Hand-over after our visit to a builder of assembly and test cells. They buy on a yearly framework contract after comparing three bids, and want 5,000 a year.

They need a compact pneumatic rotary table: an air-driven table that swings a gripper or workpiece between two set angles and holds it there under air.

**Performance**
- Swing 190 degrees; each end adjustable inward by at least 80 degrees with hand tools, the angle readable to 10 degrees.
- 2.73 N m at 5 bar. Supply 1 to 10 bar, filtered, sometimes with condensate.
- 3 kg disc, 65 mm across, at up to 450 degrees/s at 5 bar, stopping at either end.
- No free play in rotation at either end with air on.
- At the tool face: 196 N sideways, 363 N down, 197 N up.
- 5 million swings between seal changes, in light oil mist.

**Room**
- At most 170 mm long, 90 mm wide and 65 mm high, everything included; at most 1.5 kg.
- A hose or cable bundle of 8 mm must pass through the axis.

**Fits their existing machines**
- Fixing: two M8 screws from above or M10 from below, 84 mm apart; centring 22 H9; pin 4 H9, 28 mm off the axis. All screws reachable with the table fitted.
- Brackets on top: four M6, 84 x 37 mm.
- Tool: eight M6 on a 48 mm circle, 30 mm spigot, 4 mm key at radius 23 mm.
- Air: G1/8 at one end, or M5 from the sides.
- Their round 4 mm magnetic switches, on either long side.

**Price**
They will pay about €290, so works cost must stay below €130.

**Our means**
We have turning, milling, gear cutting, sheet metal, welding and assembly. Regular suppliers do castings of all kinds, forgings, extrusions, pressings, plastics and rubber mouldings, cold-formed parts, heat treatment and coating.

## Design

## What the table has to withstand

The 3 kg disc has an inertia of ½ x 3 x 0.0325² = 0.00158 kg m². At 450 degrees/s (7.85 rad/s) it carries 0.049 J into the stop. A sideways load of 196 N at the tool face also tilts the shaft. The air side must hold 10 bar.

## Decisions

**1. Racks, not a vane.** A vane 25 mm high, reaching from radius 8 to 28 mm, would give 0.5 x 25 x (28² - 8²) / 2 = 4.5 N m at 5 bar. But it must seal round square corners, it pushes the shaft sideways with 0.5 x 25 x 20 = 250 N, and its adjustable stops need an arm outside. Round pistons take ordinary lip seals, and a screw in the cylinder's end can stop them.

**2. Two pistons, not one.** One piston of 29.7 mm would give the same thrust, but at the stop the table could still rock by the tooth play. With two opposed racks, one piston rests on its stop while the other keeps pushing through the pinion. That closes the play against torques up to 173 N x 8.8 mm = 1.5 N m at 5 bar, before friction. During the swing the two tooth forces form a couple. At the stop they add, and the bearings must take that.

**3. Bore 21 mm, pitch radius 8.8 mm.** Two bores give 693 mm², so 0.5 x 693 x 8.8 = 3.05 N m. A tenth allowed for friction leaves 2.74 N m. Bores of 18 mm on a 12 mm radius give the same torque, but the stroke grows from 29.2 to 39.8 mm. Pistons and travel both grow by that difference and the stop bolts by half of it, so the unit becomes about 179 mm long and misses the 170 mm limit. The pinion has 22 teeth of module 0.8.

**4. Piston length follows from the gear window.** The pinion's room opens each bore for 10.7 mm either side of the axis. No seal or wear ring may run over that edge. At full stroke the inner edge of the wear ring stops 11.0 mm from the axis; the pad's extra 0.3 mm in a hard stop uses up that margin, so the ring grooves must move outward. The piston is 70 mm long; with its stroke it needs 99.2 mm of the 101 mm body. It is 420 stainless because condensate reaches it, with hardened teeth. A magnet sits on its outer side, where the steel is cut back so that it doesn't short the poles.

**5. The stop sizes the teeth.** Plain M10 x 1 bolts with polyurethane pads stop the pistons. Shock absorbers would add two bought units to a €130 product for only 0.049 J. I estimate that a pad gives 0.2 mm under the 346 N of both pistons at 5 bar. Treated as a spring, it then gives 0.5 mm in a full-load stop and peaks near 880 N. Less the stopped piston's own 173 N, about 710 N passes through one mesh: 710 / (11.5 x 0.8 x 0.33) = 234 MPa at the tooth root. So the pinion is 42CrMo4 with hardened teeth; their fatigue strength over 5 million swings must still be worked out.

**6. Two bearings, 33.5 mm apart.** The upper one, 25 x 37 x 7, locates the shaft. Its 25 mm bore leaves room for six M4 threads round a 9 mm hollow for the user's hoses. The lower one, 15 x 24 x 5, lets the shaft float. In a stop the teeth push the pinion with 710 + 173 = 883 N, of which 554 N reaches the lower bearing and 329 N the upper. The 196 N side load adds up to 105 N and 301 N. That makes about 660 N below, against a static rating of 0.8 to 1.2 kN, depending on the make, and 630 N above, against about 2.6 kN. The lower bearing has the smaller reserve.

**7. An extruded body.** Milling from plain bar would mean cutting four undercut switch grooves in every body; the 6063 profile brings them along. A die-cast body risks pores in walls that hold 10 bar. Bores, bearing seats and threads are machined. An 8.5 mm hole passes the user's M8 screw and is also the tap drill for M10 from below.

**8. Air crosses over in the far cover.** Each port must feed the near chamber on its own side and the far chamber on the other. A 3 mm gallery carries air along the body, and two channels in the far cover take it across. Drilled channels would need plugs. Die-cast A380 covers get theirs from the tool, closed by one stainless plate between two moulded seals. At 450 degrees/s the piston moves at 69 mm/s, so gallery air moves at only 346 x 69 / 7.1 = 3.4 m/s.

**9. A table that leaves the fixing screws free.** The M8 heads reach inward to 35.5 mm from the axis. The table is 65 mm across and the bearing retainer 66 mm, so a key passes straight down. Six M4 screws at 2 N m clamp with about 15 kN; at a friction of 0.15 on an 8.5 mm radius they hold 19 N m, against 5.46 N m at 10 bar. The rim carries a scale with steps of 5 degrees or finer.

## How each piece is made

- Body: extruded, sawn, machined, anodised.
- Both covers: die-cast, machined, painted. Whether 5,000 a year carries the dies, the costing must show.
- Pistons, pinion: turned, teeth cut and induction hardened; pinion journals ground.
- Table, retainer: turned from 6061, drilled, anodised.
- Passage plate: stamped from 304 sheet.
- Gaskets and passage seal: compression moulded in NBR, which tolerates oil mist.
- Wear rings and cushion pads: injection moulded in acetal and TPU.
- Adjusting bolts: cold formed, thread rolled, zinc plated.
- Bought: bearings, U-cup seals, magnets, screws, dowels, lock nuts, seal washers, port plugs.

There are no cables inside. The user's switches slide in through notches in the covers.

## Assembly and service

1. Press the lower bearing into the body from above; fit the cover dowels.
2. Give each piston its magnet, wear rings and trailing seal. Push it through from the far end until its leading groove shows, fit that seal, and slide it back. Neither seal crosses the gear window.
3. Press the upper bearing and table dowel onto the pinion; lower it between the racks, timed at mid-stroke.
4. Fit the retainer, then the table.
5. Build seal, plate and gasket into the far cover and screw it on; then fit the port cover with its gaskets.
6. Fit stops, seal washers, nuts and plugs. Test for leaks and set the angles.

To change piston seals, take off the covers, table and retainer and lift out the pinion; the racks can't leave past it.

## Check against the brief

- Swing 190 degrees: met. Each bolt takes off up to 95 degrees by key and socket, 6.5 degrees a turn.
- Angle reading: met, 5 degrees or finer.
- 2.73 N m at 5 bar: not shown, as 2.74 N m rests on a guessed tenth for friction. Friction to be tested; if it takes more, the bore must grow.
- 3 kg at 450 degrees/s: to be tested, pads above all.
- Free play at the ends: met up to about 1.5 N m at 5 bar, but only 0.3 N m at 1 bar; the buyer must say what torque acts there.
- Tool-face loads: sideways met by the bearing sums. The downward load goes to the body's shoulder: met, as 0.6 x 630 + 0.5 x 363 = 560 N is less than the upper bearing's radial 630 N, so that 630 N counts, and it stays below 2.6 kN. The upward load goes to the retainer: met, as its four M4 screws clamp with about 6 kN.
- Supply: starting at 1 bar, tightness at 10 bar and corrosion by condensate to be tested. The thinnest bore wall under pressure, beside the M10 threads, is 1.4 mm. The top M6 holes must end flat: a 118 degree drill point would leave 0.6 mm.
- 5 million swings: to be tested.
- Size: met, 152.4 mm over the bolts, 78.2 mm over the side plugs, 57 mm high.
- Mass: met by estimate. Body group 0.725, table and pinion 0.165, pistons 0.305, bolts 0.064: 1.26 kg.
- Hose passage: met, 9 mm.
- Machine, tool, air and switch interfaces: met, made to the given sizes; the M8 heads pass the retainer by 2.5 mm. Switching to be tested.
- Cost: not costed; to be added up before release. The extruded body, die-cast covers and plain padded stops serve it.

Weak spots still open, to be put to the buyer: at 10 bar the same full-speed stop would load a pad with about 1.5 kN and, with the side load, the lower bearing with 1.0 kN, so heavy loads must be throttled there. The stop threads open into the chambers, so a loosened lock nut leaks while an angle is set. If either won't do, the pads and lower bearing must grow, or the bolts need seals of their own.

Not accepted: nothing holds the table when air fails, so an off-centre gripper or workpiece on a level axis can swing down onto a hand. The instructions therefore call for a pilot-operated check valve with a hand vent right at each air connection wherever such a load is fitted, and for the load to be propped before anyone reaches under it, vents that air or loosens a lock nut. How long the trapped air holds the load must be tested. The valves are the user's, like the air fittings, and aren't part of the unit; the buyer has yet to agree to fit them.

design.py (build123d, millimetres) builds the pieces and their assembly, and ends with product, the parts list, where each made piece names the folder of its shop programs. Its other words: bodies: what moves as one, the first standing still; joins: how the copies of a body hold; joints: a tree, each at 0 in the pose drawn; after: joints that move first; holds_by: the pair that keeps a setting, or hand, or load; flexible: thin and springy; stops: copies that meet at the end of a range; couples: gears, screws, belts and cables; order: each copy with the way it comes from, and how far; show: about six seconds of the product at work; stands: false if it is held, hung or bolted down; mounted: what a wall, door or bench holds; comes_out: pulls right out; carries: the load of its use; yearly: how many are made in a year; spec: the ratings, loads, sizes and flows of such a product; drives: what moves each axis; tools: tool points with their payload. Part 1 of 2:

FILE: design.py
"""Pneumatic rotary table, size 30: two rack pistons turn a hollow pinion and its table through 190 degrees."""

from math import acos, atan2, cos, degrees, pi, radians, sin, tan

from build123d import *


# Threads: major diameter, pitch, tap drill
M2_5, M4, M5, M6, M10 = (2.5, 0.45, 2.05), (4, 0.7, 3.3), (5, 0.8, 4.2), (6, 1, 5), (10, 1.5, 8.5)
M10_FINE = (10, 1, 9)
G_EIGHTH = (9.728, 0.907, 8.8)
M2_5_CLEAR, M4_CLEAR, M5_CLEAR = 3, 4.5, 5.5
EDGE, LEAD_IN = 0.3, 0.5  # chamfers on edges and hole mouths, and on seats
PIN_PRESS, PIN_PLAY = 0.02, 0.1  # reamed under and over a dowel's size
REAM_STOCK, REAM_RUN_OUT = 0.2, 0.6

# Body
LENGTH, WIDTH, HEIGHT = 127, 70, 40
COVER_T = 13
BODY_END = LENGTH / 2 - COVER_T
BODY_CORNER_R = 0.4
TOP_CHANNEL_W, TOP_CHANNEL_DEPTH = 23, 0.5
FLUTE_ZS, FLUTE_W, FLUTE_DEPTH, FLUTE_R = (18, 33), 7.4, 2.5, 1.2
SWITCH_ZS, SWITCH_Y, SWITCH_D, SWITCH_MOUTH = (10.5, 25.5), 32.8, 4.2, 3.4  # C-slots for round 4 mm cylinder switches
MOUNT_X, MOUNT_SINK_D, MOUNT_SINK_DEPTH = 42, 14, 9  # for ISO 4762 M8
MOUNT_THREAD_DEPTH = 15  # M10 from below
TOP_HOLE_Y, TOP_HOLE_DEPTH = 18.5, 8
CENTRING_D, CENTRING_DEPTH = 22, 3  # 22 H9 in the underside
LOCATOR_D, LOCATOR_DEPTH, LOCATOR_SLOT_L = 4, 4.5, 6  # 4 H9 for the user's ISO 2338 pins
BASE_PIN_X = 28  # a hole on one side of the axis and a slot on the other
MOUNT_HOLES = [(side * MOUNT_X, 0) for side in (-1, 1)]
TOP_HOLES = [(x, side * TOP_HOLE_Y) for x, _ in MOUNT_HOLES for side in (-1, 1)]

# Cylinders and air ways
BORE_D, BORE_Y, BORE_Z = 21, 16.5, 18
BORE_LEAD, BORE_LEAD_ANGLE = 0.4, 60  # eases the seals in
PORT_Y, PORT_Z, PORT_DEPTH = 24.5, 32, 9  # in the end face above the bolts
PORT_THREAD_DEPTH = 6  # for ISO 16030 studs, which seal on the face; the side port stays open under a plug
GALLERY_D = 3  # runs through the body in line with each port
BORES = [(side * BORE_Y, BORE_Z) for side in (-1, 1)]
PORTS = [(side * PORT_Y, PORT_Z) for side in (-1, 1)]

# Gearing
MODULE, TEETH, PRESSURE_ANGLE, BACKLASH = 0.8, 22, 20, 0.04
PITCH_R, TOOTH_PITCH = MODULE * TEETH / 2, pi * MODULE
TIP_R, ROOT_R = PITCH_R + MODULE, PITCH_R - 1.25 * MODULE
FACE_W, RACK_GAPS = 12, 18  # the teeth still mesh with a bolt taken out and the piston on the cover
SWING, TABLE_ANGLE = 190, 7
MM_PER_DEGREE = radians(PITCH_R)
STROKE = SWING * MM_PER_DEGREE

# Rack pistons
PISTON_D, PISTON_L, RACK_FLAT_L = 20.5, 70, 49
RACK_PITCH_Y = BORE_Y - PITCH_R
SEAL_X, SEAL_GROOVE_D, SEAL_GROOVE_W = 32, 15, 2.6  # for pneumatic U-cups, their lips toward the chambers
SEAL_W, SEAL_HEEL_W, SEAL_HEEL_PLAY = 2.2, 1, 0.3  # the heel runs clear of the bore
SEAL_LIP_T, SEAL_FLARE = 0.6, 0.6  # only the lips press, by so much on the diameter
WEAR_X, WEAR_OD, WEAR_ID, WEAR_W, WEAR_GROOVE_W, WEAR_GAP = 27, 20.8, 18.9, 2.8, 3, 1.5
MAGNET_L, MAGNET_W, MAGNET_T = 8, 10, 4  # poles along the stroke: one peak of 7 mT in both switch slots
MAGNET_FLAT_L, MAGNET_FLAT_Y = 24, 5  # the piston's back is cut away, so that its steel doesn't short the poles
MAGNET_SEAT_DEPTH, MAGNET_PLAY, MAGNET_RELIEF_D = 0.5, 0.2, 3
MAGNET_SEAT_L, MAGNET_SEAT_W = MAGNET_L + MAGNET_PLAY, MAGNET_W + MAGNET_PLAY
CENTRE_HOLE_D, CENTRE_HOLE_ANGLE = 3, 60

# Bearings (bore, outside, width) and pinion
UPPER_BEARING, UPPER_SPLIT_D, UPPER_Z = (25, 37, 7), 28.8, 35.5  # ISO 15 61805, clearance C3; it locates the shaft
LOWER_BEARING, LOWER_SPLIT_D, LOWER_Z = (15, 24, 5), 17.9, CENTRING_DEPTH  # ISO 15 61802; the shaft floats in it
UPPER_TOP, LOWER_TOP = UPPER_Z + UPPER_BEARING[2], LOWER_Z + LOWER_BEARING[2]
BEARING_PLAY = 0.06
HEAD_PRESS, SEAT_PRESS, JOURNAL_PLAY = 0.015, 0.012, 0.01
LOWER_SEAT_D = LOWER_BEARING[1] - SEAT_PRESS  # M6
HEAD_D, JOURNAL_D = UPPER_BEARING[0] + HEAD_PRESS, LOWER_BEARING[0] - JOURNAL_PLAY  # m5 and g5
SHOULDER_Z = LOWER_TOP + 0.5  # clear of the lower bearing
HEAD_TOP, COLLAR_D, COLLAR_Z, NECK_D, SHOULDER_D, HOLLOW_D = 44.5, 28, 34, 15, 17, 9
GEAR_BOTTOM, GEAR_TOP = BORE_Z - FACE_W / 2, BORE_Z + FACE_W / 2
GEAR_ROOM_D, COLLAR_ROOM_D, COLLAR_ROOM_Z = 24.6, 33, 33
NECK_R, COLLAR_CHAMFER = 0.8, 1  # the neck is run-out for a shaper cutter or a hob of 24 at most
HEAD_THREAD_DEPTH = 6

# Bearing retainer
RETAINER_D, RETAINER_T = 66, 6.2
RETAINER_Z = HEIGHT + 0.2  # it stands on the bearing's outer ring, so that its screws clamp the narrowest ring too
RETAINER_BORE = 33
RETAINER_PILOT_D = UPPER_BEARING[1] + 0.04
RETAINER_PCD, RETAINER_SINK_D, RETAINER_SINK_DEPTH, RETAINER_THREAD_DEPTH = 52, 8, 4.4, 7.2
INDEX_CUTTER_D, INDEX_DEPTH = 1.5, 0.2  # the mark that the scale is read against

# Table
TABLE_TOP, TABLE_D, TABLE_T = HEIGHT + 17, 65, 10
TABLE_Z = TABLE_TOP - TABLE_T
TABLE_PCD, TABLE_HOLE_COUNT = 48, 8
RECESS_D, RECESS_DEPTH, WELL_D, WELL_DEPTH = 30, 4.5, 25, 9
SLOT_R, SLOT_ANGLE = 23, -112.5
HUB_PCD, HUB_SCREW_COUNT = 17, 6
HUB_D, HUB_Z, NOSE_D, HUB_PILOT_D = 32, 43.5, 28.5, 25.06
HUB_PIN_D, HUB_PIN_L, HUB_PIN_R, HUB_PIN_DEPTH = 2.5, 8, 9.5, 5
TICK_W, TICK_DEPTH = 0.4, 0.2
SCALE_SECTORS = range(-180, 1, 45)  # the scale spans the swing
TICKS = sorted([(0, 5), *[(s * a, 3) for s in (-1, 1) for a in (2, 4, 6, 8)], *[(s * a, 4) for s in (-1, 1) for a in (10, 15, 20)]])  # angle in the sector, length
SAWN_SECTORS = (SCALE_SECTORS[0], SCALE_SECTORS[-1])  # the outer sectors' ticks have a flat floor

# Covers: x across, y up, z outward from the joint face
DRAFT, CORE_DRAFT, CORE_R, FACE_STOCK, HOLE_STOCK = 1.5, 3, 0.55, 0.5, 0.3
COVER_CORNER_R, COVER_EDGE_R = 1.1, 0.6
COVER_LIFT = 0.3  # the covers and their screws' heads stay above the body's mounting face
SWITCH_NOTCH_W, SWITCH_NOTCH_DEPTH = 5.6, 4.5  # a switch slides through into its slot
TOP_SCREWS, TOP_NOTCH_W = [(side * 12, 34.5) for side in (-1, 1)], 11
FOOT_SCREWS, FOOT_NOTCH_W = [(side * 26.6, COVER_LIFT + 4.3) for side in (-1, 1)], 10
COVER_SCREWS = TOP_SCREWS + FOOT_SCREWS
NOTCH_DEPTH, COVER_THREAD_DEPTH = 5.5, 10
COVER_PINS, COVER_PIN_D, COVER_PIN_L, COVER_PIN_DEPTH = [(side * 10.5, 3.2) for side in (-1, 1)], 3, 8, 4.5
PLUG_OUT, PLUG_Z, PLUG_SEAT_Y, PLUG_SEAT_D = 7, 33.5, 34.6, 9
PLUG_THREAD_DEPTH, PLUG_HOLE_DEPTH = 5.2, 8  # for ISO 16030 M5 studs; the thread stops short of the end port's
GASKET_T, GASKET_SEAT = 1.8, 1.4  # over the beads, moulded to 0.1: squeezed by 15 to 29%
GASKET_WEB, GASKET_LAND, GASKET_PLAY = 1, 2.5, 0.2  # the web carries and backs the beads, and isn't squeezed
GASKET_MARGIN, BEAD_MARGIN = 0.6, 0.9  # from a bore or gallery to the web's edge, and to its bead
BEAD_W, BEAD_R, BEAD_BLEND_R, BRACE_SPACING = 1.4, 0.6, 0.4, 10
BRIDGE_H = 24  # of plate and gaskets between the bores
PLATE_T, PLATE_POST_D, PLATE_THREAD_DEPTH = 2.5, 6.4, 6.3  # the plate is screwed down on two posts, wide enough that the air can't rock it
PLATE_SCREW_HEAD_D, PLATE_SINK_D = 5.6, 5.9  # ISO 10642 M2.5; the heads lie under the plate's face
PLATE_SEAT = GASKET_SEAT + PLATE_T
PLATE_RECESS_DEPTH = PLATE_SEAT + GASKET_SEAT
CHANNEL_W, CROSSING_W, CHANNEL_DEPTH, FEED_DEPTH = 3.4, 4.4, 8.5, 3
FEED_END = (21, 25.5)  # where a port's channel opens into its near chamber
CROSSINGS = [[PORTS[0], (-19.5, 25.5), (17, 25.5)], [PORTS[1], (24, 15), (19.5, 10.5), (-17, 10.5)]]  # from each gallery to the other side's far chamber
CROSSING_ENDS = [path[end] for path in CROSSINGS for end in (0, -1)]
END_CORINGS = [[(-9, BORE_Z), (9, BORE_Z)], [(-24.5, 20), (-24, 15)], [(-2.3, 34.5), (2.3, 34.5)]]
WAIST_W, WAIST_WALL, WAIST_R = 14, 2.5, 1.5  # coring between the port gaskets
NOTCH_WALL = 2  # between that coring and the top screws' notches
CRESCENT_R, CRESCENT_ANGLE = 8.8, 210  # coring round each bolt's boss
FOOT_CORINGS = [[(side * 9.5, 3.8), (side * 17.5, 3.8)] for side in (-1, 1)]  # in the outer face, under the bolts

# Stops
BOLT_Y, BOLT_Z, BOLT_L, BOLT_CHAMFER = 14, 15.5, 36.5, 0.7  # a deep socket reaches each nut beside a fitting of 14 across flats
BOLT_KEY, BOLT_KEY_DEPTH = 5, 4  # socket for an ISO 2936 key
PAD_D, PAD_T = 8.5, 3  # the head covers the bolt's tip, so that steel never meets steel, and passes the thread
PAD_SEAT_D, PAD_SEAT_DEPTH, PAD_STEM_D, PAD_STEM_L = 4.5, 3, 4.7, 2.7  # the stem fills its seat once it is pressed in
PAD_HOLE_D = 1.5  # lets out the air behind the stem
PAD_ROOM_D, PAD_ROOM_DEPTH = 11, 2.4  # room in the cover for the head to bulge
PAD_CRUSH = 0.2  # under both pistons at 5 bar, at which the bolts are set; 0.5 in a stop with the full load
BOLT_TIP_X = -(PISTON_L + STROKE) / 2 - (PAD_T - PAD_CRUSH)
BOLT_TURNS, NUT_TURNS = STROKE / 2 / M10_FINE[1], 25  # each bolt takes up to 95 degrees off the swing; the nut runs right off
NUT_AF, NUT_T = 16, 8.4
NUT_ANGLES = (48, 62)  # where the nuts come tight
WASHER_D, WASHER_T = 18, 1.6
LIP_BORE, LIP_D, LIP_T = 8.7, 13, 2  # the washer's rubber before it is squeezed; it reaches the thread's root
PLUG_AF, PLUG_HEAD_H, PLUG_L, PLUG_GASKET_D, PLUG_GASKET_T = 8, 3.5, 5, 8, 1
PLUG_DISH_D, PLUG_CROSS, PLUG_ANGLE = 6.8, (6.2, 1.4, 2.8), -15  # cross recess: span, wing, depth
BOLTS = [(side * BOLT_Y, BOLT_Z) for side in (-1, 1)]

ON_BASE, HANGING = (Align.CENTER, Align.CENTER, Align.MIN), (Align.CENTER, Align.CENTER, Align.MAX)


def polar(radius, angle):
    return radius * cos(radians(angle)), radius * sin(radians(angle))


def hole_circle(diameter, count, start=0):
    return [polar(diameter / 2, start + k * 360 / count) for k in range(count)]


TABLE_HOLES = hole_circle(TABLE_PCD, TABLE_HOLE_COUNT)
HUB_SCREWS = hole_circle(HUB_PCD, HUB_SCREW_COUNT, SLOT_ANGLE)
HUB_PIN = polar(HUB_PIN_R, SLOT_ANGLE + 180 / HUB_SCREW_COUNT)
RETAINER_SCREWS = hole_circle(RETAINER_PCD, 4, 45)
PORT_END, FAR_END = (Plane((side * BODY_END, 0, 0), x_dir=(0, side, 0), z_dir=(side, 0, 0)) for side in (-1, 1))
UNDERSIDE = Plane((0, 0, 0), x_dir=(1, 0, 0), z_dir=(0, 0, -1))
PLUG_SEATS = [Plane((side * PLUG_SEAT_Y, PLUG_Z, PLUG_OUT), x_dir=(0, 0, 1), z_dir=(side, 0, 0)) for side in (1, -1)]


def level(z):
    return Plane.XY.offset(z)


def spots(plane, points, z=0):
    """Places on a face, z above it."""
    return [plane.location * Pos(x, y, z) for x, y in points]


def drill_depth(thread, depth):
    """The tap drill's full diameter goes this deep for a blind thread."""
    return depth + 1.6 * thread[1]


def chamfered_hole(diameter, depth, edge=EDGE, angle=90):
    CounterSinkHole(diameter / 2, diameter / 2 + edge, depth, angle)


def plain_hole(diameter, depth):
    Cylinder(diameter / 2, depth, align=HANGING, mode=Mode.SUBTRACT)


def tapped_hole(thread, depth):
    chamfered_hole(thread[0], depth)
    plain_hole(thread[2], drill_depth(thread, depth))


def reamed_hole(diameter, depth):
    chamfered_hole(diameter, depth)
    plain_hole(round(diameter - REAM_STOCK, 1), depth + REAM_RUN_OUT)


def turned_section(corners):
    """Half section about z through the corners (diameter, z), or (diameter, z, chamfer)."""
    with BuildSketch(Plane.XZ) as section:
        Polygon(*[(d / 2, z) for d, z, *_ in corners], align=None)
        for d, z, size in (corner for corner in corners if len(corner) == 3):
            chamfer(section.vertices().sort_by_distance((d / 2, z, 0))[0], size)
    return section.sketch


def body_section():
    """The outline of the extrusion."""
    with BuildSketch() as section:
        Rectangle(WIDTH, HEIGHT, align=(Align.CENTER, Align.MIN))
        for side in (-1, 1):
            with Locations(*[(side * WIDTH / 2, z) for z in FLUTE_ZS]):
                RectangleRounded(2 * FLUTE_DEPTH, FLUTE_W, FLUTE_R, mode=Mode.SUBTRACT)
            with Locations(*[(side * WIDTH / 2, z) for z in SWITCH_ZS]):
                Rectangle(WIDTH - 2 * SWITCH_Y, SWITCH_MOUTH, mode=Mode.SUBTRACT)
            with Locations(*[(side * SWITCH_Y, z) for z in SWITCH_ZS]):
                Circle(SWITCH_D / 2, mode=Mode.SUBTRACT)
        columns = section.vertices().group_by(Axis.X)
        fillet(columns[0] + columns[-1], BODY_CORNER_R)
        with Locations((0, HEIGHT - TOP_CHANNEL_DEPTH / 2)):
            Trapezoid(TOP_CHANNEL_W + TOP_CHANNEL_DEPTH, TOP_CHANNEL_DEPTH, 45, rotation=180, mode=Mode.SUBTRACT)
    return section.sketch


def make_body():
    shaft_room = turned_section([
        (0, 0), (CENTRING_D + 2 * EDGE, 0), (CENTRING_D, EDGE), (CENTRING_D, LOWER_Z), (LOWER_SEAT_D, LOWER_Z),
        (LOWER_SEAT_D, LOWER_TOP), (GEAR_ROOM_D, LOWER_TOP + EDGE), (GEAR_ROOM_D, COLLAR_ROOM_Z),
        (COLLAR_ROOM_D, COLLAR_ROOM_Z), (COLLAR_ROOM_D, HEIGHT), (0, HEIGHT)])
    with BuildPart() as body:
        extrude(Plane.YZ * body_section(), BODY_END, both=True)
        with Locations(spots(FAR_END, PORTS)):
            plain_hole(GALLERY_D, 2 * BODY_END)
        with Locations(spots(FAR_END, BORES)):
            plain_hole(BORE_D, 2 * BODY_END)
        for end in (PORT_END, FAR_END):
            with Locations(spots(end, BORES)):
                Cone(BORE_D / 2 - BORE_LEAD, BORE_D / 2 + BORE_LEAD, 2 * BORE_LEAD / tan(radians(BORE_LEAD_ANGLE / 2)), align=HANGING, mode=Mode.SUBTRACT)
            with Locations(spots(end, COVER_SCREWS)):
                tapped_hole(M5, COVER_THREAD_DEPTH)
            with Locations(spots(end, COVER_PINS)):
                reamed_hole(COVER_PIN_D - PIN_PRESS, COVER_PIN_DEPTH)
        revolve(shaft_room, Axis.Z, mode=Mode.SUBTRACT)
        with Locations(level(HEIGHT)):
            chamfered_hole(UPPER_BEARING[1], HEIGHT - UPPER_Z, TOP_CHANNEL_DEPTH + EDGE)
        with Locations(spots(level(HEIGHT), RETAINER_SCREWS)):
            tapped_hole(M4, RETAINER_THREAD_DEPTH)
        with Locations(spots(level(HEIGHT), TOP_HOLES)):
            tapped_hole(M6, TOP_HOLE_DEPTH)
        with Locations(spots(level(HEIGHT - TOP_CHANNEL_DEPTH), MOUNT_HOLES)):
            chamfered_hole(MOUNT_SINK_D, MOUNT_SINK_DEPTH - TOP_CHANNEL_DEPTH)
            plain_hole(M10[2], HEIGHT)
        with Locations(spots(UNDERSIDE, MOUNT_HOLES)):
            chamfered_hole(M10[0], MOUNT_THREAD_DEPTH)
        with Locations(spots(UNDERSIDE, [(BASE_PIN_X, 0)])):
            reamed_hole(LOCATOR_D, LOCATOR_DEPTH)
        with BuildSketch(), Locations((-BASE_PIN_X, 0)):
            SlotOverall(LOCATOR_SLOT_L, LOCATOR_D)
        extrude(amount=LOCATOR_DEPTH, mode=Mode.SUBTRACT)
    return body.part


def cover_outline():
    with BuildSketch() as outline:
        with Locations((0, COVER_LIFT)):
            Rectangle(WIDTH, HEIGHT - COVER_LIFT, align=(Align.CENTER, Align.MIN))
        with Locations(*[(side * WIDTH / 2, z) for side in (-1, 1) for z in SWITCH_ZS]):
            SlotOverall(2 * SWITCH_NOTCH_DEPTH, SWITCH_NOTCH_W, mode=Mode.SUBTRACT)
        columns = outline.vertices().group_by(Axis.X)
        fillet(columns[0] + columns[-1], COVER_CORNER_R)
    return outline.sketch


def teardrop(margin, side=1):
    """The outline that runs round one bore and its gallery, margin away from both."""
    big, small = Vector(side * BORE_Y, BORE_Z), Vector(side * PORT_Y, PORT_Z)
    big_r, small_r = BORE_D / 2 + margin, GALLERY_D / 2 + margin
    way = (small - big).normalized()
    spread = degrees(acos((big_r - small_r) / (small - big).length))
    left, right = way.rotate(Axis.Z, spread), way.rotate(Axis.Z, -spread)
    with BuildSketch() as outline:
        with BuildLine():
            ThreePointArc(big + left * big_r, big - way * big_r, big + right * big_r)
            Line(big + right * big_r, small + right * small_r)
            ThreePointArc(small + right * small_r, small + way * small_r, small + left * small_r)
            Line(small + left * small_r, big + left * big_r)
        make_face()
    return outline.sketch


def plate_outline(play=0):
    """Both teardrops and the bridge between them."""
    drops = [teardrop(GASKET_LAND + play, side) for side in (-1, 1)]
    with BuildSketch() as outline:
        add(drops)
        with Locations((0, BORE_Z)):
            Rectangle(2 * BORE_Y, BRIDGE_H + 2 * play)
        fillet([v for v in outline.vertices() if abs(abs(v.Y - BORE_Z) - BRIDGE_H / 2 - play) < 0.001], GASKET_LAND - play)
    return outline.sketch


def channel(points, width, bend_r=CROSSING_W):
    with BuildSketch() as outline:
        if len(points) == 2:
            SlotCenterPoint((Vector(points[0]) + Vector(points[1])) / 2, points[1], width)
        else:
            with BuildLine(mode=Mode.PRIVATE) as path:
                FilletPolyline(*points, radius=bend_r)
            SlotArc(path.wire(), width)
    return outline.sketch


def core(outline, depth):
    """What a tapered, round-edged core of the die leaves hollow, from z = 0 up."""
    with BuildPart() as hollow:
        extrude(outline, depth, taper=CORE_DRAFT)
        fillet(hollow.edges().group_by(Axis.Z)[-1], CORE_R)
    return hollow.part


def cover_casting(cored, pockets=()):
    """A cover as it leaves the die, with stock on its joint face; cored lists the outline and depth of each hollow in that face,
    pockets the outlines of those in the outer face."""
    with BuildSketch() as notches:
        for screws, width, way in ((TOP_SCREWS, TOP_NOTCH_W, 1), (FOOT_SCREWS, FOOT_NOTCH_W, -1)):
            with Locations(*[(x, y + way * width / 2) for x, y in screws]):
                SlotCenterToCenter(width, width, rotation=90)
    hollows = [Pos(Z=-FACE_STOCK) * core(outline, depth + FACE_STOCK) for outline, depth in cored]
    hollows += [Pos(Z=COVER_T) * Rot(Y=180) * core(outline, NOTCH_DEPTH) for outline in (notches.sketch, *pockets)]
    with BuildPart() as casting:
        extrude(level(-FACE_STOCK) * cover_outline(), COVER_T + FACE_STOCK, taper=DRAFT)
        fillet(casting.faces().sort_by(Axis.Z)[-1].edges(), COVER_EDGE_R)
        for hollow in hollows:
            add(hollow, mode=Mode.SUBTRACT)
        with BuildSketch(level(COVER_T - NOTCH_DEPTH)), Locations(*COVER_SCREWS):
            Circle(M5_CLEAR / 2 - HOLE_STOCK)
        extrude(amount=NOTCH_DEPTH - COVER_T - FACE_STOCK, taper=CORE_DRAFT, mode=Mode.SUBTRACT)
    return casting.part


def port_cover_casting():
    with BuildSketch() as waist:
        with Locations((0, HEIGHT / 2)):
            Rectangle(WAIST_W, HEIGHT - 2 * WAIST_WALL)
        with Locations(*BORES):
            Circle(BORE_Y - CHANNEL_W / 2, mode=Mode.SUBTRACT)
        with Locations(*TOP_SCREWS):
            Rectangle(TOP_NOTCH_W + 2 * NOTCH_WALL, 2 * TOP_NOTCH_W, mode=Mode.SUBTRACT)
        fillet(waist.vertices(), WAIST_R)
    away = [degrees(atan2(bore[1] - bolt[1], bore[0] - bolt[0])) for bore, bolt in zip(BORES, BOLTS)]
    arcs = [CenterArc(bore, CRESCENT_R, middle - CRESCENT_ANGLE / 2, CRESCENT_ANGLE) for bore, middle in zip(BORES, away)]
    with BuildSketch() as crescents:
        for arc in arcs:
            SlotArc(arc.edge(), CHANNEL_W)
    feeds = [(channel([(side * PORT_Y, PORT_Z), (side * FEED_END[0], FEED_END[1])], CHANNEL_W), FEED_DEPTH) for side in (-1, 1)]
    pockets = [channel(path, CHANNEL_W) for path in FOOT_CORINGS]
    blank = cover_casting([(waist.sketch, CHANNEL_DEPTH), (crescents.sketch, CHANNEL_DEPTH), *feeds], pockets)
    with BuildPart() as casting:
        add(blank)
        for places, thread, depth in ((BOLTS, M10_FINE, COVER_T + FACE_STOCK), (PORTS, G_EIGHTH, PORT_DEPTH - FACE_STOCK)):
            with BuildSketch(level(COVER_T)), Locations(*places):
                Circle(thread[2] / 2 - HOLE_STOCK)
            extrude(amount=-depth, taper=CORE_DRAFT, mode=Mode.SUBTRACT)
    return casting.part


def end_cover_casting():
    recess = (plate_outline(GASKET_PLAY - HOLE_STOCK), PLATE_RECESS_DEPTH - HOLE_STOCK)
    blank = cover_casting([recess, *[(channel(path, CROSSING_W), CHANNEL_DEPTH) for path in CROSSINGS + END_CORINGS]])
    with BuildPart() as casting:
        add(blank)
        with BuildSketch(level(PLATE_RECESS_DEPTH - HOLE_STOCK)), Locations(*BORES):
            Circle(PLATE_POST_D / 2 + FACE_STOCK)
        extrude(amount=-GASKET_SEAT, taper=CORE_DRAFT)
    return casting.part


def cover_joint_face():
    """Faces the cover and gives it the holes for its screws and dowels."""
    split(bisect_by=Plane.XY)
    with Locations(spots(level(COVER_T), COVER_SCREWS)):
        plain_hole(M5_CLEAR, COVER_T)
    with Locations([Pos(x, y) * UNDERSIDE.location for x, y in COVER_PINS]):
        reamed_hole(COVER_PIN_D + PIN_PLAY, COVER_PIN_DEPTH)


def make_port_cover():
    casting = port_cover_casting()
    with BuildPart() as cover:
        add(casting)
        cover_joint_face()
        for side in (-1, 1):
            extrude(teardrop(GASKET_LAND + GASKET_PLAY, side), GASKET_SEAT, mode=Mode.SUBTRACT)
        with Locations(spots(level(COVER_T), BOLTS)):
            chamfered_hole(M10_FINE[0], COVER_T)
        with Locations(spots(level(PAD_ROOM_DEPTH), BOLTS)):
            plain_hole(PAD_ROOM_D, PAD_ROOM_DEPTH)
        with Locations(spots(level(COVER_T), PORTS)):
            chamfered_hole(G_EIGHTH[0], PORT_THREAD_DEPTH)
            plain_hole(G_EIGHTH[2], PORT_DEPTH)
            plain_hole(GALLERY_D, COVER_T)
        with Locations(*PLUG_SEATS):
            Cylinder(PLUG_SEAT_D / 2, WIDTH / 2 - PLUG_SEAT_Y, align=ON_BASE, mode=Mode.SUBTRACT)
            chamfered_hole(M5[0], PLUG_THREAD_DEPTH)
            plain_hole(M5[2], PLUG_HOLE_DEPTH)
    return cover.part


def make_end_cover():
    casting = end_cover_casting()
    with BuildPart() as cover:
        add(casting)
        cover_joint_face()
        extrude(plate_outline(GASKET_PLAY), PLATE_RECESS_DEPTH, mode=Mode.SUBTRACT)
        with Locations([Pos(x, y, PLATE_SEAT) * UNDERSIDE.location for x, y in BORES]):
            Cylinder(PLATE_POST_D / 2, GASKET_SEAT, align=HANGING)
            tapped_hole(M2_5, PLATE_THREAD_DEPTH)
    return cover.part


def make_passage_plate():
    with BuildPart() as plate:
        extrude(plate_outline(), PLATE_T)
        with Locations(*CROSSING_ENDS):
            Hole(GALLERY_D / 2)
        with Locations([Pos(x, y) * UNDERSIDE.location for x, y in BORES]):
            CounterSinkHole(M2_5_CLEAR / 2, PLATE_SINK_D / 2, counter_sink_angle=90)
    return plate.part


def moulded_gasket(web, beads):
    """A web with rounded beads on both faces; its middle lies at z = 0."""
    with BuildPart() as gasket:
        extrude(beads, GASKET_T / 2, both=True)
        levels = gasket.edges().group_by(Axis.Z)
        fillet(levels[0] + levels[-1], BEAD_R)
        extrude(web, GASKET_WEB / 2, both=True)
    return gasket.part


def sharp_corners(beads):
    """Where two beads run into each other."""
    ends = [(edge @ end, edge % end) for edge in beads.edges() for end in (0, 1)]

    def sharp(vertex):
        first, second = (way for point, way in ends if point == vertex.center())
        return first.cross(second).length > 0.01

    return [vertex for vertex in beads.vertices() if sharp(vertex)]


def make_passage_seal():
    """A bead runs round each crossing and each post."""
    inside_d, ring_r = GALLERY_D + 2 * BEAD_MARGIN, PLATE_POST_D / 2 + 2 * GASKET_PLAY
    insides, outsides = ([channel(path, width) for path in CROSSINGS] for width in (inside_d, inside_d + 2 * BEAD_W))
    blank = plate_outline()
    with BuildSketch() as web:
        add(blank)
        with Locations(*CROSSING_ENDS):
            Circle(GALLERY_D / 2 + GASKET_MARGIN, mode=Mode.SUBTRACT)
        with Locations(*BORES):
            Circle(PLATE_POST_D / 2 + GASKET_PLAY, mode=Mode.SUBTRACT)
    with BuildSketch() as beads:
        add(outsides)
        with Locations(*BORES):
            Circle(ring_r + BEAD_W)
            Circle(ring_r, mode=Mode.SUBTRACT)
        add(insides, mode=Mode.SUBTRACT)
        fillet(sharp_corners(beads), BEAD_BLEND_R)
    return moulded_gasket(web.sketch, beads.sketch)


def make_end_gasket():
    """A bead runs round each bore and each gallery; two more brace the bores' beads against the air where the recess has no wall."""
    openings, blank = ((BORES, BORE_D), (PORTS, GALLERY_D)), plate_outline()
    with BuildSketch() as web:
        add(blank)
        for places, diameter in openings:
            with Locations(*places):
                Circle(diameter / 2 + GASKET_MARGIN, mode=Mode.SUBTRACT)
    with BuildSketch() as beads:
        with Locations((0, BORE_Z)), GridLocations(0, BRACE_SPACING, 1, 2):
            Rectangle(2 * BORE_Y, BEAD_W)
        for places, diameter in openings:
            with Locations(*places):
                Circle(diameter / 2 + BEAD_MARGIN + BEAD_W)
                Circle(diameter / 2 + BEAD_MARGIN, mode=Mode.SUBTRACT)
        fillet(sharp_corners(beads), BEAD_BLEND_R)
    return moulded_gasket(web.sketch, beads.sketch)


def make_port_gasket():
    """One bead runs round a bore and its gallery together."""
    return moulded_gasket(teardrop(GASKET_LAND) - teardrop(GASKET_MARGIN), teardrop(BEAD_MARGIN + BEAD_W) - teardrop(BEAD_MARGIN))


def make_piston():
    """Along x, teeth toward +y; it works either way round."""
    tip_y, root_y = RACK_PITCH_Y + MODULE, RACK_PITCH_Y - 1.25 * MODULE
    gap_mouth = TOOTH_PITCH / 2 + BACKLASH + 2 * MODULE * tan(radians(PRESSURE_ANGLE))
    with BuildPart() as piston:
        with BuildSketch() as section:
            Rectangle(PISTON_L, PISTON_D / 2, align=(Align.CENTER, Align.MIN))
            chamfer(section.vertices().group_by(Axis.Y)[-1], LEAD_IN)
            for x, root_d, width in ((SEAL_X, SEAL_GROOVE_D, SEAL_GROOVE_W), (WEAR_X, WEAR_ID, WEAR_GROOVE_W)):
                with Locations((-x, root_d / 2), (x, root_d / 2)):
                    Rectangle(width, PISTON_D, align=(Align.CENTER, Align.MIN), mode=Mode.SUBTRACT)
        revolve(axis=Axis.X)
        with BuildSketch(), Locations((0, tip_y)):
            Rectangle(RACK_FLAT_L, PISTON_D, align=(Align.CENTER, Align.MIN))
            with GridLocations(TOOTH_PITCH, 0, RACK_GAPS, 1):
                Trapezoid(gap_mouth, tip_y - root_y, 90 - PRESSURE_ANGLE, rotation=180, align=(Align.CENTER, Align.MIN))
        extrude(amount=PISTON_D / 2, both=True, mode=Mode.SUBTRACT)
        with BuildSketch(Plane.XZ.offset(MAGNET_FLAT_Y)):
            Rectangle(MAGNET_FLAT_L, PISTON_D)
        extrude(amount=PISTON_D / 2, mode=Mode.SUBTRACT)
        with BuildSketch(Plane.XZ.offset(MAGNET_FLAT_Y)):
            Rectangle(MAGNET_SEAT_L, MAGNET_SEAT_W)
            with GridLocations(MAGNET_SEAT_L - MAGNET_RELIEF_D, MAGNET_SEAT_W, 2, 2):
                Circle(MAGNET_RELIEF_D / 2)
        extrude(amount=-MAGNET_SEAT_DEPTH, mode=Mode.SUBTRACT)
        with Locations(Plane.YZ.offset(PISTON_L / 2)):
            Cone(0, CENTRE_HOLE_D / 2, CENTRE_HOLE_D / 2 / tan(radians(CENTRE_HOLE_ANGLE / 2)), align=HANGING, mode=Mode.SUBTRACT)
    return piston.part


def tooth_gaps():
    """The gaps between the pinion's involute teeth; a tooth stands on +x."""
    base_r = PITCH_R * cos(radians(PRESSURE_ANGLE))

    def involute(r):
        return degrees(tan(acos(base_r / r)) - acos(base_r / r))

    def half_gap(r):
        return degrees((TOOTH_PITCH / 2 + BACKLASH) / (2 * PITCH_R)) + involute(r) - involute(PITCH_R)

    radii = [base_r + (TIP_R + MODULE / 8 - base_r) * k / 5 for k in range(6)]
    right, left = ([polar(r, side * half_gap(r)) for r in radii] for side in (-1, 1))
    with BuildSketch() as gap:
        with BuildLine():
            Spline(*right)
            Line(right[-1], left[-1])
            Spline(*left[::-1])
            Polyline(left[0], polar(ROOT_R, half_gap(base_r)), polar(ROOT_R, -half_gap(base_r)), right[0])
        make_face()
    with BuildSketch() as gaps, PolarLocations(0, TEETH, 180 / TEETH):
        add(gap.sketch)
    return gaps.sketch


def make_pinion():
    section = turned_section([
        (HOLLOW_D, LOWER_Z, EDGE), (JOURNAL_D, LOWER_Z, LEAD_IN), (JOURNAL_D, SHOULDER_Z), (SHOULDER_D, SHOULDER_Z),
        (SHOULDER_D, GEAR_BOTTOM), (2 * TIP_R, GEAR_BOTTOM, LEAD_IN), (2 * TIP_R, GEAR_TOP), (NECK_D, GEAR_TOP),
        (NECK_D, COLLAR_Z), (COLLAR_D, COLLAR_Z, COLLAR_CHAMFER), (COLLAR_D, UPPER_Z), (HEAD_D, UPPER_Z),
        (HEAD_D, HEAD_TOP, LEAD_IN), (HOLLOW_D, HEAD_TOP, EDGE)])
    with BuildPart() as pinion:
        revolve(section, Axis.Z)
        fillet(pinion.edges().sort_by_distance((0, NECK_D / 2, COLLAR_Z))[0], NECK_R)
        extrude(level(SHOULDER_Z) * tooth_gaps(), GEAR_TOP - SHOULDER_Z, dir=(0, 0, 1), mode=Mode.SUBTRACT)
        with Locations(spots(level(HEAD_TOP), HUB_SCREWS)):
            tapped_hole(M4, HEAD_THREAD_DEPTH)
        with Locations((*HUB_PIN, HEAD_TOP)):
            reamed_hole(HUB_PIN_D - PIN_PRESS, HUB_PIN_DEPTH)
    return pinion.part


def make_retainer():
    seat = UPPER_TOP - RETAINER_Z
    section = turned_section([
        (RETAINER_PILOT_D, 0, EDGE), (RETAINER_D, 0, EDGE), (RETAINER_D, RETAINER_T, LEAD_IN),
        (RETAINER_BORE, RETAINER_T, EDGE), (RETAINER_BORE, seat), (RETAINER_PILOT_D, seat)])
    with BuildPart() as retainer:
        revolve(section, Axis.Z)
        with Locations(spots(level(RETAINER_T), RETAINER_SCREWS)):
            CounterBoreHole(M4_CLEAR / 2, RETAINER_SINK_D / 2, RETAINER_SINK_DEPTH)
        with Locations((0, INDEX_DEPTH - (RETAINER_D + INDEX_CUTTER_D) / 2, RETAINER_T)):
            plain_hole(INDEX_CUTTER_D, RETAINER_T)
    return retainer.part


def make_table():
    section = turned_section([
        (HOLLOW_D, HEAD_TOP), (HUB_PILOT_D, HEAD_TOP), (HUB_PILOT_D, UPPER_TOP, EDGE), (NOSE_D, UPPER_TOP), (NOSE_D, HUB_Z),
        (HUB_D, HUB_Z, EDGE), (HUB_D, TABLE_Z), (TABLE_D, TABLE_Z, EDGE), (TABLE_D, TABLE_TOP, LEAD_IN),
        (RECESS_D, TABLE_TOP, LEAD_IN), (RECESS_D, TABLE_TOP - RECESS_DEPTH), (WELL_D, TABLE_TOP - RECESS_DEPTH, EDGE),
        (WELL_D, TABLE_TOP - WELL_DEPTH), (HOLLOW_D, TABLE_TOP - WELL_DEPTH)])
    with BuildPart() as table:
        revolve(section, Axis.Z)
        with Locations(spots(level(TABLE_TOP), TABLE_HOLES)):
            chamfered_hole(M6[0], TABLE_T, LEAD_IN)
        with Locations(spots(level(TABLE_TOP), HUB_SCREWS)):
            plain_hole(M4_CLEAR, TABLE_TOP - HEAD_TOP)
        with Locations((*HUB_PIN, TABLE_TOP)):
            plain_hole(HUB_PIN_D + PIN_PLAY, TABLE_TOP - HEAD_TOP)
        with BuildSketch(level(TABLE_TOP)), PolarLocations(SLOT_R, 1, SLOT_ANGLE):
            SlotOverall(LOCATOR_SLOT_L, LOCATOR_D)
        extrude(amount=-LOCATOR_DEPTH, mode=Mode.SUBTRACT)
        chamfer(table.edges(Select.LAST).group_by(Axis.Z)[-1], EDGE)
        for length in sorted({length for _, length in TICKS}):
            with BuildSketch(level(TABLE_Z)):
                for sector in SCALE_SECTORS:
                    with Locations([Rot(Z=sector + angle) * Pos(TABLE_D / 2, 0) for angle, tick in TICKS if tick == length]):
                        if sector in SAWN_SECTORS:
                            Rectangle(2 * TICK_DEPTH, TICK_W)
                        else:
                            RegularPolygon(TICK_DEPTH, 4)
            extrude(amount=length, mode=Mode.SUBTRACT)
    return table.part


def make_adjusting_bolt():
    """M10 x 1 all along; the tip stands on z = 0."""
    section = turned_section([
        (0, PAD_SEAT_DEPTH), (PAD_SEAT_D, PAD_SEAT_DEPTH), (PAD_SEAT_D, 0, EDGE), (M10_FINE[0], 0, BOLT_CHAMFER),
        (M10_FINE[0], BOLT_L, BOLT_CHAMFER), (0, BOLT_L)])
    with BuildPart() as bolt:
        revolve(section, Axis.Z)
        with BuildSketch(level(BOLT_L)):
            RegularPolygon(BOLT_KEY / 2, 6, major_radius=False)
        extrude(amount=-BOLT_KEY_DEPTH, mode=Mode.SUBTRACT)
    return bolt.part


def make_cushion_pad():
    """The head's back lies at z = 0, the stem points up."""
    section = turned_section([
        (PAD_HOLE_D, -PAD_T), (PAD_D - 2 * PAD_T * tan(radians(DRAFT)), -PAD_T), (PAD_D, 0), (PAD_STEM_D, 0),
        (PAD_STEM_D, PAD_STEM_L, EDGE), (PAD_HOLE_D, PAD_STEM_L)])
    with BuildPart() as pad:
        revolve(section, Axis.Z)
    return pad.part


def make_wear_ring():
    with BuildPart() as ring:
        with BuildSketch():
            Circle(WEAR_OD / 2)
            Circle(WEAR_ID / 2, mode=Mode.SUBTRACT)
            Rectangle(WEAR_OD, WEAR_GAP, align=(Align.MAX, Align.CENTER), mode=Mode.SUBTRACT)
        extrude(amount=WEAR_W / 2, both=True)
    return ring.part


# Bought parts


def make_ring(bore, outside, width):
    with BuildPart() as ring:
        Cylinder(outside / 2, width, align=ON_BASE)
        Hole(bore / 2)
    return ring.part


def make_inner_ring(bearing, split_d):
    bore, _, width = bearing
    with BuildPart() as ring:
        revolve(turned_section([(bore, 0, EDGE), (split_d, 0), (split_d, width), (bore, width, EDGE)]), Axis.Z)
    return ring.part


def make_outer_ring(bearing, split_d):
    _, outside, width = bearing
    with BuildPart() as ring:
        revolve(turned_section([(split_d + BEARING_PLAY, 0), (outside, 0, EDGE), (outside, width, EDGE), (split_d + BEARING_PLAY, width)]), Axis.Z)
    return ring.part


def make_cap_screw(thread, length, head_d, key):
    d = thread[0]
    with BuildPart() as screw:
        revolve(turned_section([(0, -length), (d, -length, 0.12 * d), (d, 0), (head_d, 0), (head_d, d, 0.1 * d), (0, d)]), Axis.Z)
        with BuildSketch(level(d)):
            RegularPolygon(key / 2, 6, major_radius=False)
        extrude(amount=-0.55 * d, mode=Mode.SUBTRACT)
    return screw.part


def cross_recess(top, span, wing, depth):
    with BuildPart() as recess:
        for plane in (Plane.XZ, Plane.YZ):
            with BuildSketch(plane):
                Polygon((-span / 2, top), (-wing / 2, top - depth), (wing / 2, top - depth), (span / 2, top), align=None)
            extrude(amount=wing / 2, both=True)
    return recess.part


def make_plate_screw(length=8, key=1.5, key_depth=1):
    d, head_h = M2_5[0], (PLATE_SCREW_HEAD_D - M2_5[0]) / 2
    with BuildPart() as screw:
        revolve(turned_section([(0, -length), (d, -length, 0.1 * d), (d, -head_h), (PLATE_SCREW_HEAD_D, 0), (0, 0)]), Axis.Z)
        with BuildSketch():
            RegularPolygon(key / 2, 6, major_radius=False)
        extrude(amount=-key_depth, mode=Mode.SUBTRACT)
    return screw.part


def make_pin(diameter, length):
    with BuildPart() as pin:
        Cylinder(diameter / 2, length, align=ON_BASE)
        chamfer(pin.edges().filter_by(GeomType.CIRCLE), EDGE)
    return pin.part


def make_magnet():
    with BuildPart() as magnet:
        Box(MAGNET_L, MAGNET_W, MAGNET_T, align=ON_BASE)
    return magnet.part


def make_piston_seal():
    """A U-cup before it is fitted; its lips point to +z."""
    back, front = -SEAL_W / 2, SEAL_W / 2
    root = back + SEAL_HEEL_W
    lip = [(-SEAL_HEEL_PLAY, back), (-SEAL_HEEL_PLAY, root), (SEAL_FLARE, front - EDGE),
           (SEAL_FLARE - 2 * SEAL_LIP_T, front), (-SEAL_HEEL_PLAY - 2 * SEAL_LIP_T, root)]
    section = turned_section([(BORE_D + out, z) for out, z in lip] + [(SEAL_GROOVE_D - out, z) for out, z in reversed(lip)])
    with BuildPart() as seal:
        revolve(section, Axis.Z)
    return seal.part


def hexagon(across_flats, height):
    """A hexagon with its corners turned off at 30 degrees."""
    face_d, clear_d = 0.95 * across_flats, 1.2 * across_flats
    drop = (clear_d - face_d) / 2 * tan(radians(30))
    envelope = turned_section([(0, 0), (face_d, 0), (clear_d, drop), (clear_d, height - drop), (face_d, height), (0, height)])
    with BuildPart() as blank:
        with BuildSketch():
            RegularPolygon(across_flats / 2, 6, major_radius=False)
        extrude(amount=height)
        revolve(envelope, Axis.Z, mode=Mode.INTERSECT)
    return blank.part


def make_lock_nut():
    blank = hexagon(NUT_AF, NUT_T)
    with BuildPart() as nut:
        add(blank)
        Hole(M10_FINE[0] / 2)
    return nut.part


def make_seal_washer():
    with BuildPart() as washer:
        Cylinder(WASHER_D / 2, WASHER_T, align=ON_BASE)
        fillet(washer.edges().sort_by(Axis.Z)[-1], WASHER_T / 2)
        Hole(LIP_D / 2)
    return washer.part


def make_port_plug():
    head, recess = hexagon(PLUG_AF, PLUG_HEAD_H), Rot(Z=-PLUG_ANGLE) * cross_recess(PLUG_HEAD_H, *PLUG_CROSS)
    with BuildPart() as plug:
        add(head)
        Cylinder(M5[0] / 2, PLUG_L, align=HANGING)
        chamfer(plug.edges().sort_by(Axis.Z)[0], LEAD_IN)
        with Locations(level(PLUG_HEAD_H)):
            plain_hole(PLUG_DISH_D, EDGE)
        add(recess, mode=Mode.SUBTRACT)
    return plug.part

if __name__ == "__main__":
    shift = TABLE_ANGLE * MM_PER_DEGREE
    turned = Rot(Z=TABLE_ANGLE)
    piston_places = [Pos(shift, -BORE_Y, BORE_Z), Pos(-shift, BORE_Y, BORE_Z) * Rot(X=180)]
    bolt_places = [Pos(BOLT_TIP_X, y, z) * Rot(Y=-90) for y, z in BOLTS]
    washer_places = [Pos(-LENGTH / 2, y, z) * Rot(Y=-90) for y, z in BOLTS]
    plug_places = [PORT_END.location * seat.location for seat in PLUG_SEATS]
    gasket_z, plate_screw_z = GASKET_SEAT / 2, GASKET_SEAT + (PLATE_SINK_D - PLATE_SCREW_HEAD_D) / 2
    piston, wear_ring, piston_seal, magnet = make_piston(), make_wear_ring(), make_piston_seal(), make_magnet()
    bolt, pad, nut, washer = make_adjusting_bolt(), make_cushion_pad(), make_lock_nut(), make_seal_washer()
    washer_lip = make_ring(LIP_BORE, LIP_D, LIP_T)
    plug, plug_gasket, port_gasket = make_port_plug(), make_ring(M5[0] + 0.1, PLUG_GASKET_D, PLUG_GASKET_T), make_port_gasket()
    cover_screw, short_screw = make_cap_screw(M5, length=16, head_d=8.5, key=4), make_cap_screw(M4, length=8, head_d=7, key=3)
    cover_pin, plate_screw = make_pin(COVER_PIN_D, COVER_PIN_L), make_plate_screw()

    assembly = Compound(children=[
        Location() * make_body(),  # Body-1
        PORT_END.location * make_port_cover(),  # Port cover-1
        FAR_END.location * make_end_cover(),  # End cover-1
        PORT_END.location * Pos(Z=gasket_z) * port_gasket,  # Port gasket-1
        PORT_END.location * Pos(Z=gasket_z) * Rot(Y=180) * port_gasket,  # Port gasket-2
        FAR_END.location * Pos(Z=gasket_z) * make_end_gasket(),  # End gasket-1
        FAR_END.location * Pos(Z=GASKET_SEAT) * make_passage_plate(),  # Passage plate-1
        FAR_END.location * Pos(Z=PLATE_SEAT + gasket_z) * make_passage_seal(),  # Passage seal-1
        *[place * Rot(X=180) * plate_screw for place in spots(FAR_END, BORES, plate_screw_z)],  # Plate screw
        *[place * cover_pin for end in (PORT_END, FAR_END) for place in spots(end, COVER_PINS, -COVER_PIN_DEPTH)],  # Cover dowel
        *[place * cover_screw for end in (PORT_END, FAR_END) for place in spots(end, COVER_SCREWS, COVER_T - NOTCH_DEPTH)],  # Cover screw
        *[place * piston for place in piston_places],  # Rack piston
        *[place * Pos(X=side * WEAR_X) * Rot(Y=90) * wear_ring for place in piston_places for side in (-1, 1)],  # Wear ring
        *[place * Pos(X=side * SEAL_X) * Rot(Y=side * 90) * piston_seal for place in piston_places for side in (-1, 1)],  # Piston seal
        *[place * Pos(Y=MAGNET_SEAT_DEPTH - MAGNET_FLAT_Y) * Rot(X=90) * magnet for place in piston_places],  # Magnet
        Pos(Z=LOWER_Z) * make_outer_ring(LOWER_BEARING, LOWER_SPLIT_D),  # Lower bearing outer ring-1
        Pos(Z=LOWER_Z) * make_inner_ring(LOWER_BEARING, LOWER_SPLIT_D),  # Lower bearing inner ring-1
        Pos(Z=UPPER_Z) * make_outer_ring(UPPER_BEARING, UPPER_SPLIT_D),  # Upper bearing outer ring-1
        Pos(Z=UPPER_Z) * make_inner_ring(UPPER_BEARING, UPPER_SPLIT_D),  # Upper bearing inner ring-1
        turned * make_pinion(),  # Pinion-1
        Pos(Z=RETAINER_Z) * make_retainer(),  # Bearing retainer-1
        *[place * short_screw for place in spots(level(RETAINER_Z), RETAINER_SCREWS, RETAINER_T - RETAINER_SINK_DEPTH)],  # Retainer screw
        turned * make_table(),  # Table-1
        turned * Pos(*HUB_PIN, HEAD_TOP - HUB_PIN_DEPTH) * make_pin(HUB_PIN_D, HUB_PIN_L),  # Table dowel-1
        *[turned * place * short_screw for place in spots(level(TABLE_TOP - WELL_DEPTH), HUB_SCREWS)],  # Table screw
        *[place * bolt for place in bolt_places],  # Adjusting bolt
        *[place * pad for place in bolt_places],  # Cushion pad
        *[place * washer for place in washer_places],  # Seal washer
        *[place * Pos(Z=(WASHER_T - LIP_T) / 2) * washer_lip for place in washer_places],  # Seal washer lip
        *[place * Pos(Z=WASHER_T) * Rot(Z=angle) * nut for place, angle in zip(washer_places, NUT_ANGLES)],  # Lock nut
        *[place * plug_gasket for place in plug_places],  # Plug gasket
        *[place * Pos(Z=PLUG_GASKET_T) * Rot(Z=PLUG_ANGLE) * plug for place in plug_places],  # Port plug
    ])


def copies(name, *numbers):
    return [f"{name}-{n}" for n in numbers]


def piston_steps(n, name, side):
    """The leading seal goes on while the piston stands out of the port end, so that both enter heel first and none crosses the gear window."""
    carried = [f"Rack piston-{n}", f"Magnet-{n}", *copies("Wear ring", 2 * n - 1, 2 * n), f"Piston seal-{2 * n}"]
    pushed_through = SEAL_X - SEAL_GROOVE_W / 2 - BODY_END + side * TABLE_ANGLE * MM_PER_DEGREE
    return [
        {"group": f"{name} rack", "steps": [
            {"put": [f"Rack piston-{n}"]},
            {"put": [f"Magnet-{n}"], "from": [0, side, 0], "travel": 10},
            {"put": [f"Wear ring-{2 * n - 1}"], "from": LEFT, "travel": 15},
            {"put": [f"Wear ring-{2 * n}"], "from": RIGHT, "travel": 15},
            {"put": [f"Piston seal-{2 * n}"], "from": RIGHT, "travel": 10}]},
        {"put": [f"@{name} rack"], "from": RIGHT, "travel": 95},
        {"put": [f"Piston seal-{2 * n - 1}"], "from": LEFT, "travel": 35, "aside": {copy: [pushed_through, 0, 0] for copy in carried}},
    ]


def thread_entry(male, thread, start, end):
    return {"male": male, "d": thread[0], "pitch": thread[1], "from": start, "to": end}


UP, LEFT, RIGHT = [0, 0, 1], [-1, 0, 0], [1, 0, 0]
SIDES = [(1, "front", -1), (2, "back", 1)]
CLOCKWISE_END, ANTICLOCKWISE_END = -SWING / 2 - TABLE_ANGLE, SWING / 2 - TABLE_ANGLE
RATED_BAR, MOST_BAR, RATED_TORQUE = 5, 10, 2.73  # two bores on the pitch radius give 3.05 N m, less a tenth for friction
SEAL_WASHER = f"thread seal washer M10, {WASHER_D} x {WASHER_T}, steel with NBR lip"
PORT_PLUG = f"blanking plug M5 x {PLUG_L}, cross-recessed hexagon head, with sealing ring 5 x 8 x 1"

product = {
    "name": "Pneumatic rotary table MSQB-30A",
    "yearly": 5000,
    "pieces": {
        "Body": {"folder": "body", "material": "aluminium 6063-T6", "finish": "anodised aluminium"},
        "Port cover": {"folder": "port_cover", "material": "aluminium A380", "finish": "#8f9096 paint",
                       "threads": [thread_entry(False, M10_FINE, [x, y, COVER_T], [x, y, PAD_ROOM_DEPTH]) for x, y in BOLTS]
                       + [thread_entry(False, G_EIGHTH, [x, y, COVER_T], [x, y, COVER_T - PORT_THREAD_DEPTH]) for x, y in PORTS]},
        "End cover": {"folder": "end_cover", "material": "aluminium A380", "finish": "#8f9096 paint"},
        "Port gasket": {"folder": "port_gasket", "material": "rubber NBR", "finish": "black rubber"},
        "End gasket": {"folder": "end_gasket", "material": "rubber NBR", "finish": "black rubber"},
        "Passage plate": {"folder": "passage_plate", "material": "stainless steel 304", "finish": "stainless steel"},
        "Passage seal": {"folder": "passage_seal", "material": "rubber NBR", "finish": "black rubber"},
        "Rack piston": {"folder": "rack_piston", "material": "stainless steel 420", "finish": "stainless steel"},  # teeth hardened to 50 HRC
        "Wear ring": {"folder": "wear_ring", "material": "acetal (POM)", "finish": "white plastic", "flexible": True},
        "Pinion": {"folder": "pinion", "material": "alloy steel 42CrMo4", "finish": "steel"},
        "Bearing retainer": {"folder": "bearing_retainer", "material": "aluminium 6061-T6", "finish": "anodised aluminium"},
        "Table": {"folder": "table", "material": "aluminium 6061-T6", "finish": "anodised aluminium"},
        "Adjusting bolt": {"folder": "adjusting_bolt", "material": "bolt steel 23MnB4", "finish": "zinc steel",
                           "threads": [thread_entry(True, M10_FINE, [0, 0, 0], [0, 0, BOLT_L])]},
        "Cushion pad": {"folder": "cushion_pad", "material": "TPU", "finish": "#c9a45c plastic"},  # polyurethane of 55 Shore D
        "Plate screw": {"bought": "ISO10642 M2.5x8"},
        "Cover dowel": {"bought": "ISO2338 3x8"},
        "Table dowel": {"bought": "ISO2338 2.5x8"},
        "Cover screw": {"bought": "ISO4762 M5x16", "finish": "stainless steel"},
        "Retainer screw": {"bought": "ISO4762 M4x8", "finish": "stainless steel"},
        "Table screw": {"bought": "ISO4762 M4x8", "finish": "stainless steel"},
        "Piston seal": {"bought": f"pneumatic U-cup piston seal {BORE_D} x {SEAL_GROOVE_D} x {SEAL_W}, NBR 75 Shore A",
                        "material": "rubber NBR", "finish": "black rubber", "grams": 0.3},  # greased
        "Magnet": {"bought": f"block magnet NdFeB N42 {MAGNET_W} x {MAGNET_T} x {MAGNET_L}, magnetised through {MAGNET_L}",
                   "material": "neodymium", "finish": "nickel", "grams": 2.4},
        "Lower bearing outer ring": {"bought": "BEARING 6802"},
        "Lower bearing inner ring": {"bought": "BEARING 6802"},
        "Upper bearing outer ring": {"bought": "BEARING 6805"},
        "Upper bearing inner ring": {"bought": "BEARING 6805"},
        "Seal washer": {"bought": SEAL_WASHER, "material": "steel", "finish": "brass", "grams": 1.4},  # yellow-passivated zinc
        "Seal washer lip": {"bought": SEAL_WASHER, "material": "rubber NBR", "finish": "black rubber", "grams": 0.2},
        "Lock nut": {"bought": "ISO4032 M10x1", "finish": "zinc steel"},
        "Port plug": {"bought": PORT_PLUG, "material": "steel", "finish": "nickel", "grams": 2,
                      "threads": [thread_entry(True, M5, [0, 0, 0], [0, 0, -PLUG_L])]},
        "Plug gasket": {"bought": PORT_PLUG, "material": "PVC", "finish": "dark grey plastic", "grams": 0.04},
    },
    "bodies": {
        "base": ["Body-1"],
        "table": ["Table-1", "Pinion-1", "Table dowel-1", "Lower bearing inner ring-1", "Upper bearing inner ring-1",
                  *copies("Table screw", *range(1, HUB_SCREW_COUNT + 1))],
        **{f"{name} piston": [f"Rack piston-{n}", f"Magnet-{n}", *copies("Wear ring", 2 * n - 1, 2 * n), *copies("Piston seal", 2 * n - 1, 2 * n)]
           for n, name, _ in SIDES},
        **{f"{name} bolt": [f"Adjusting bolt-{n}", f"Cushion pad-{n}"] for n, name, _ in SIDES},
        **{f"{name} nut": [f"Lock nut-{n}"] for n, name, _ in SIDES},
    },
    "joins": [
        ["Lower bearing outer ring-1", "Body-1", "press"],
        ["Upper bearing inner ring-1", "Pinion-1", "press"],
        ["Table dowel-1", "Pinion-1", "press"],
        *[[dowel, "Body-1", "press"] for dowel in copies("Cover dowel", 1, 2, 3, 4)],
        *[[f"Magnet-{n}", f"Rack piston-{n}", "glue"] for n in (1, 2)],
        *[[f"Cushion pad-{n}", f"Adjusting bolt-{n}", "press"] for n in (1, 2)],
    ],
    "joints": [
        {"name": "table", "type": "hinge", "on": "base", "moves": "table", "at": [0, 0, UPPER_Z], "axis": UP, "range": [CLOCKWISE_END, ANTICLOCKWISE_END]},
        *[{"name": f"{name} piston", "type": "slide", "on": "base", "moves": f"{name} piston", "at": [0, side * BORE_Y, BORE_Z], "axis": [-side, 0, 0],
           "range": [CLOCKWISE_END * MM_PER_DEGREE, ANTICLOCKWISE_END * MM_PER_DEGREE]} for _, name, side in SIDES],
        *[{"name": f"{name} bolt", "type": "screw", "on": "base", "moves": f"{name} bolt", "at": [-LENGTH / 2, side * BOLT_Y, BOLT_Z], "axis": RIGHT,
           "pitch": M10_FINE[1], "range": [0, 360 * BOLT_TURNS],
           "after": {f"{name} nut": 360 * BOLT_TURNS, "table": -TABLE_ANGLE - side * SWING / 2},
           "holds_by": [f"Lock nut-{n}", f"Adjusting bolt-{n}"]} for n, name, side in SIDES],
        *[{"name": f"{name} nut", "type": "screw", "on": f"{name} bolt", "moves": f"{name} nut", "at": [-LENGTH / 2 - WASHER_T, side * BOLT_Y, BOLT_Z], "axis": LEFT,
           "pitch": M10_FINE[1], "range": [0, 360 * NUT_TURNS], "comes_out": True} for _, name, side in SIDES],
    ],
    "couples": [{"follows": f"{name} piston", "drive": "table", "ratio": MM_PER_DEGREE, "between": [f"Rack piston-{n}", "Pinion-1"]} for n, name, _ in SIDES],
    "stops": [
        {"joint": "table", "at": CLOCKWISE_END, "between": ["Rack piston-1", "Cushion pad-1"]},
        {"joint": "table", "at": ANTICLOCKWISE_END, "between": ["Rack piston-2", "Cushion pad-2"]},
    ],
    # Supply: air at 1 to 10 bar from an outside five-port valve; there are no electrics.
    # The front port feeds the front near and the back far chamber and turns the table anticlockwise; the back port feeds the other two.
    "drives": [{"joint": "table", "by": ["Body-1", "Rack piston-1"], "rated": RATED_TORQUE, "peak": RATED_TORQUE * MOST_BAR / RATED_BAR, "speed": 450, "brake": False}],
    "tools": [{"on": "Table-1", "at": [0, 0, TABLE_TOP], "payload_kg": 3}],  # a disc of the table's size, 0.05 J at full speed
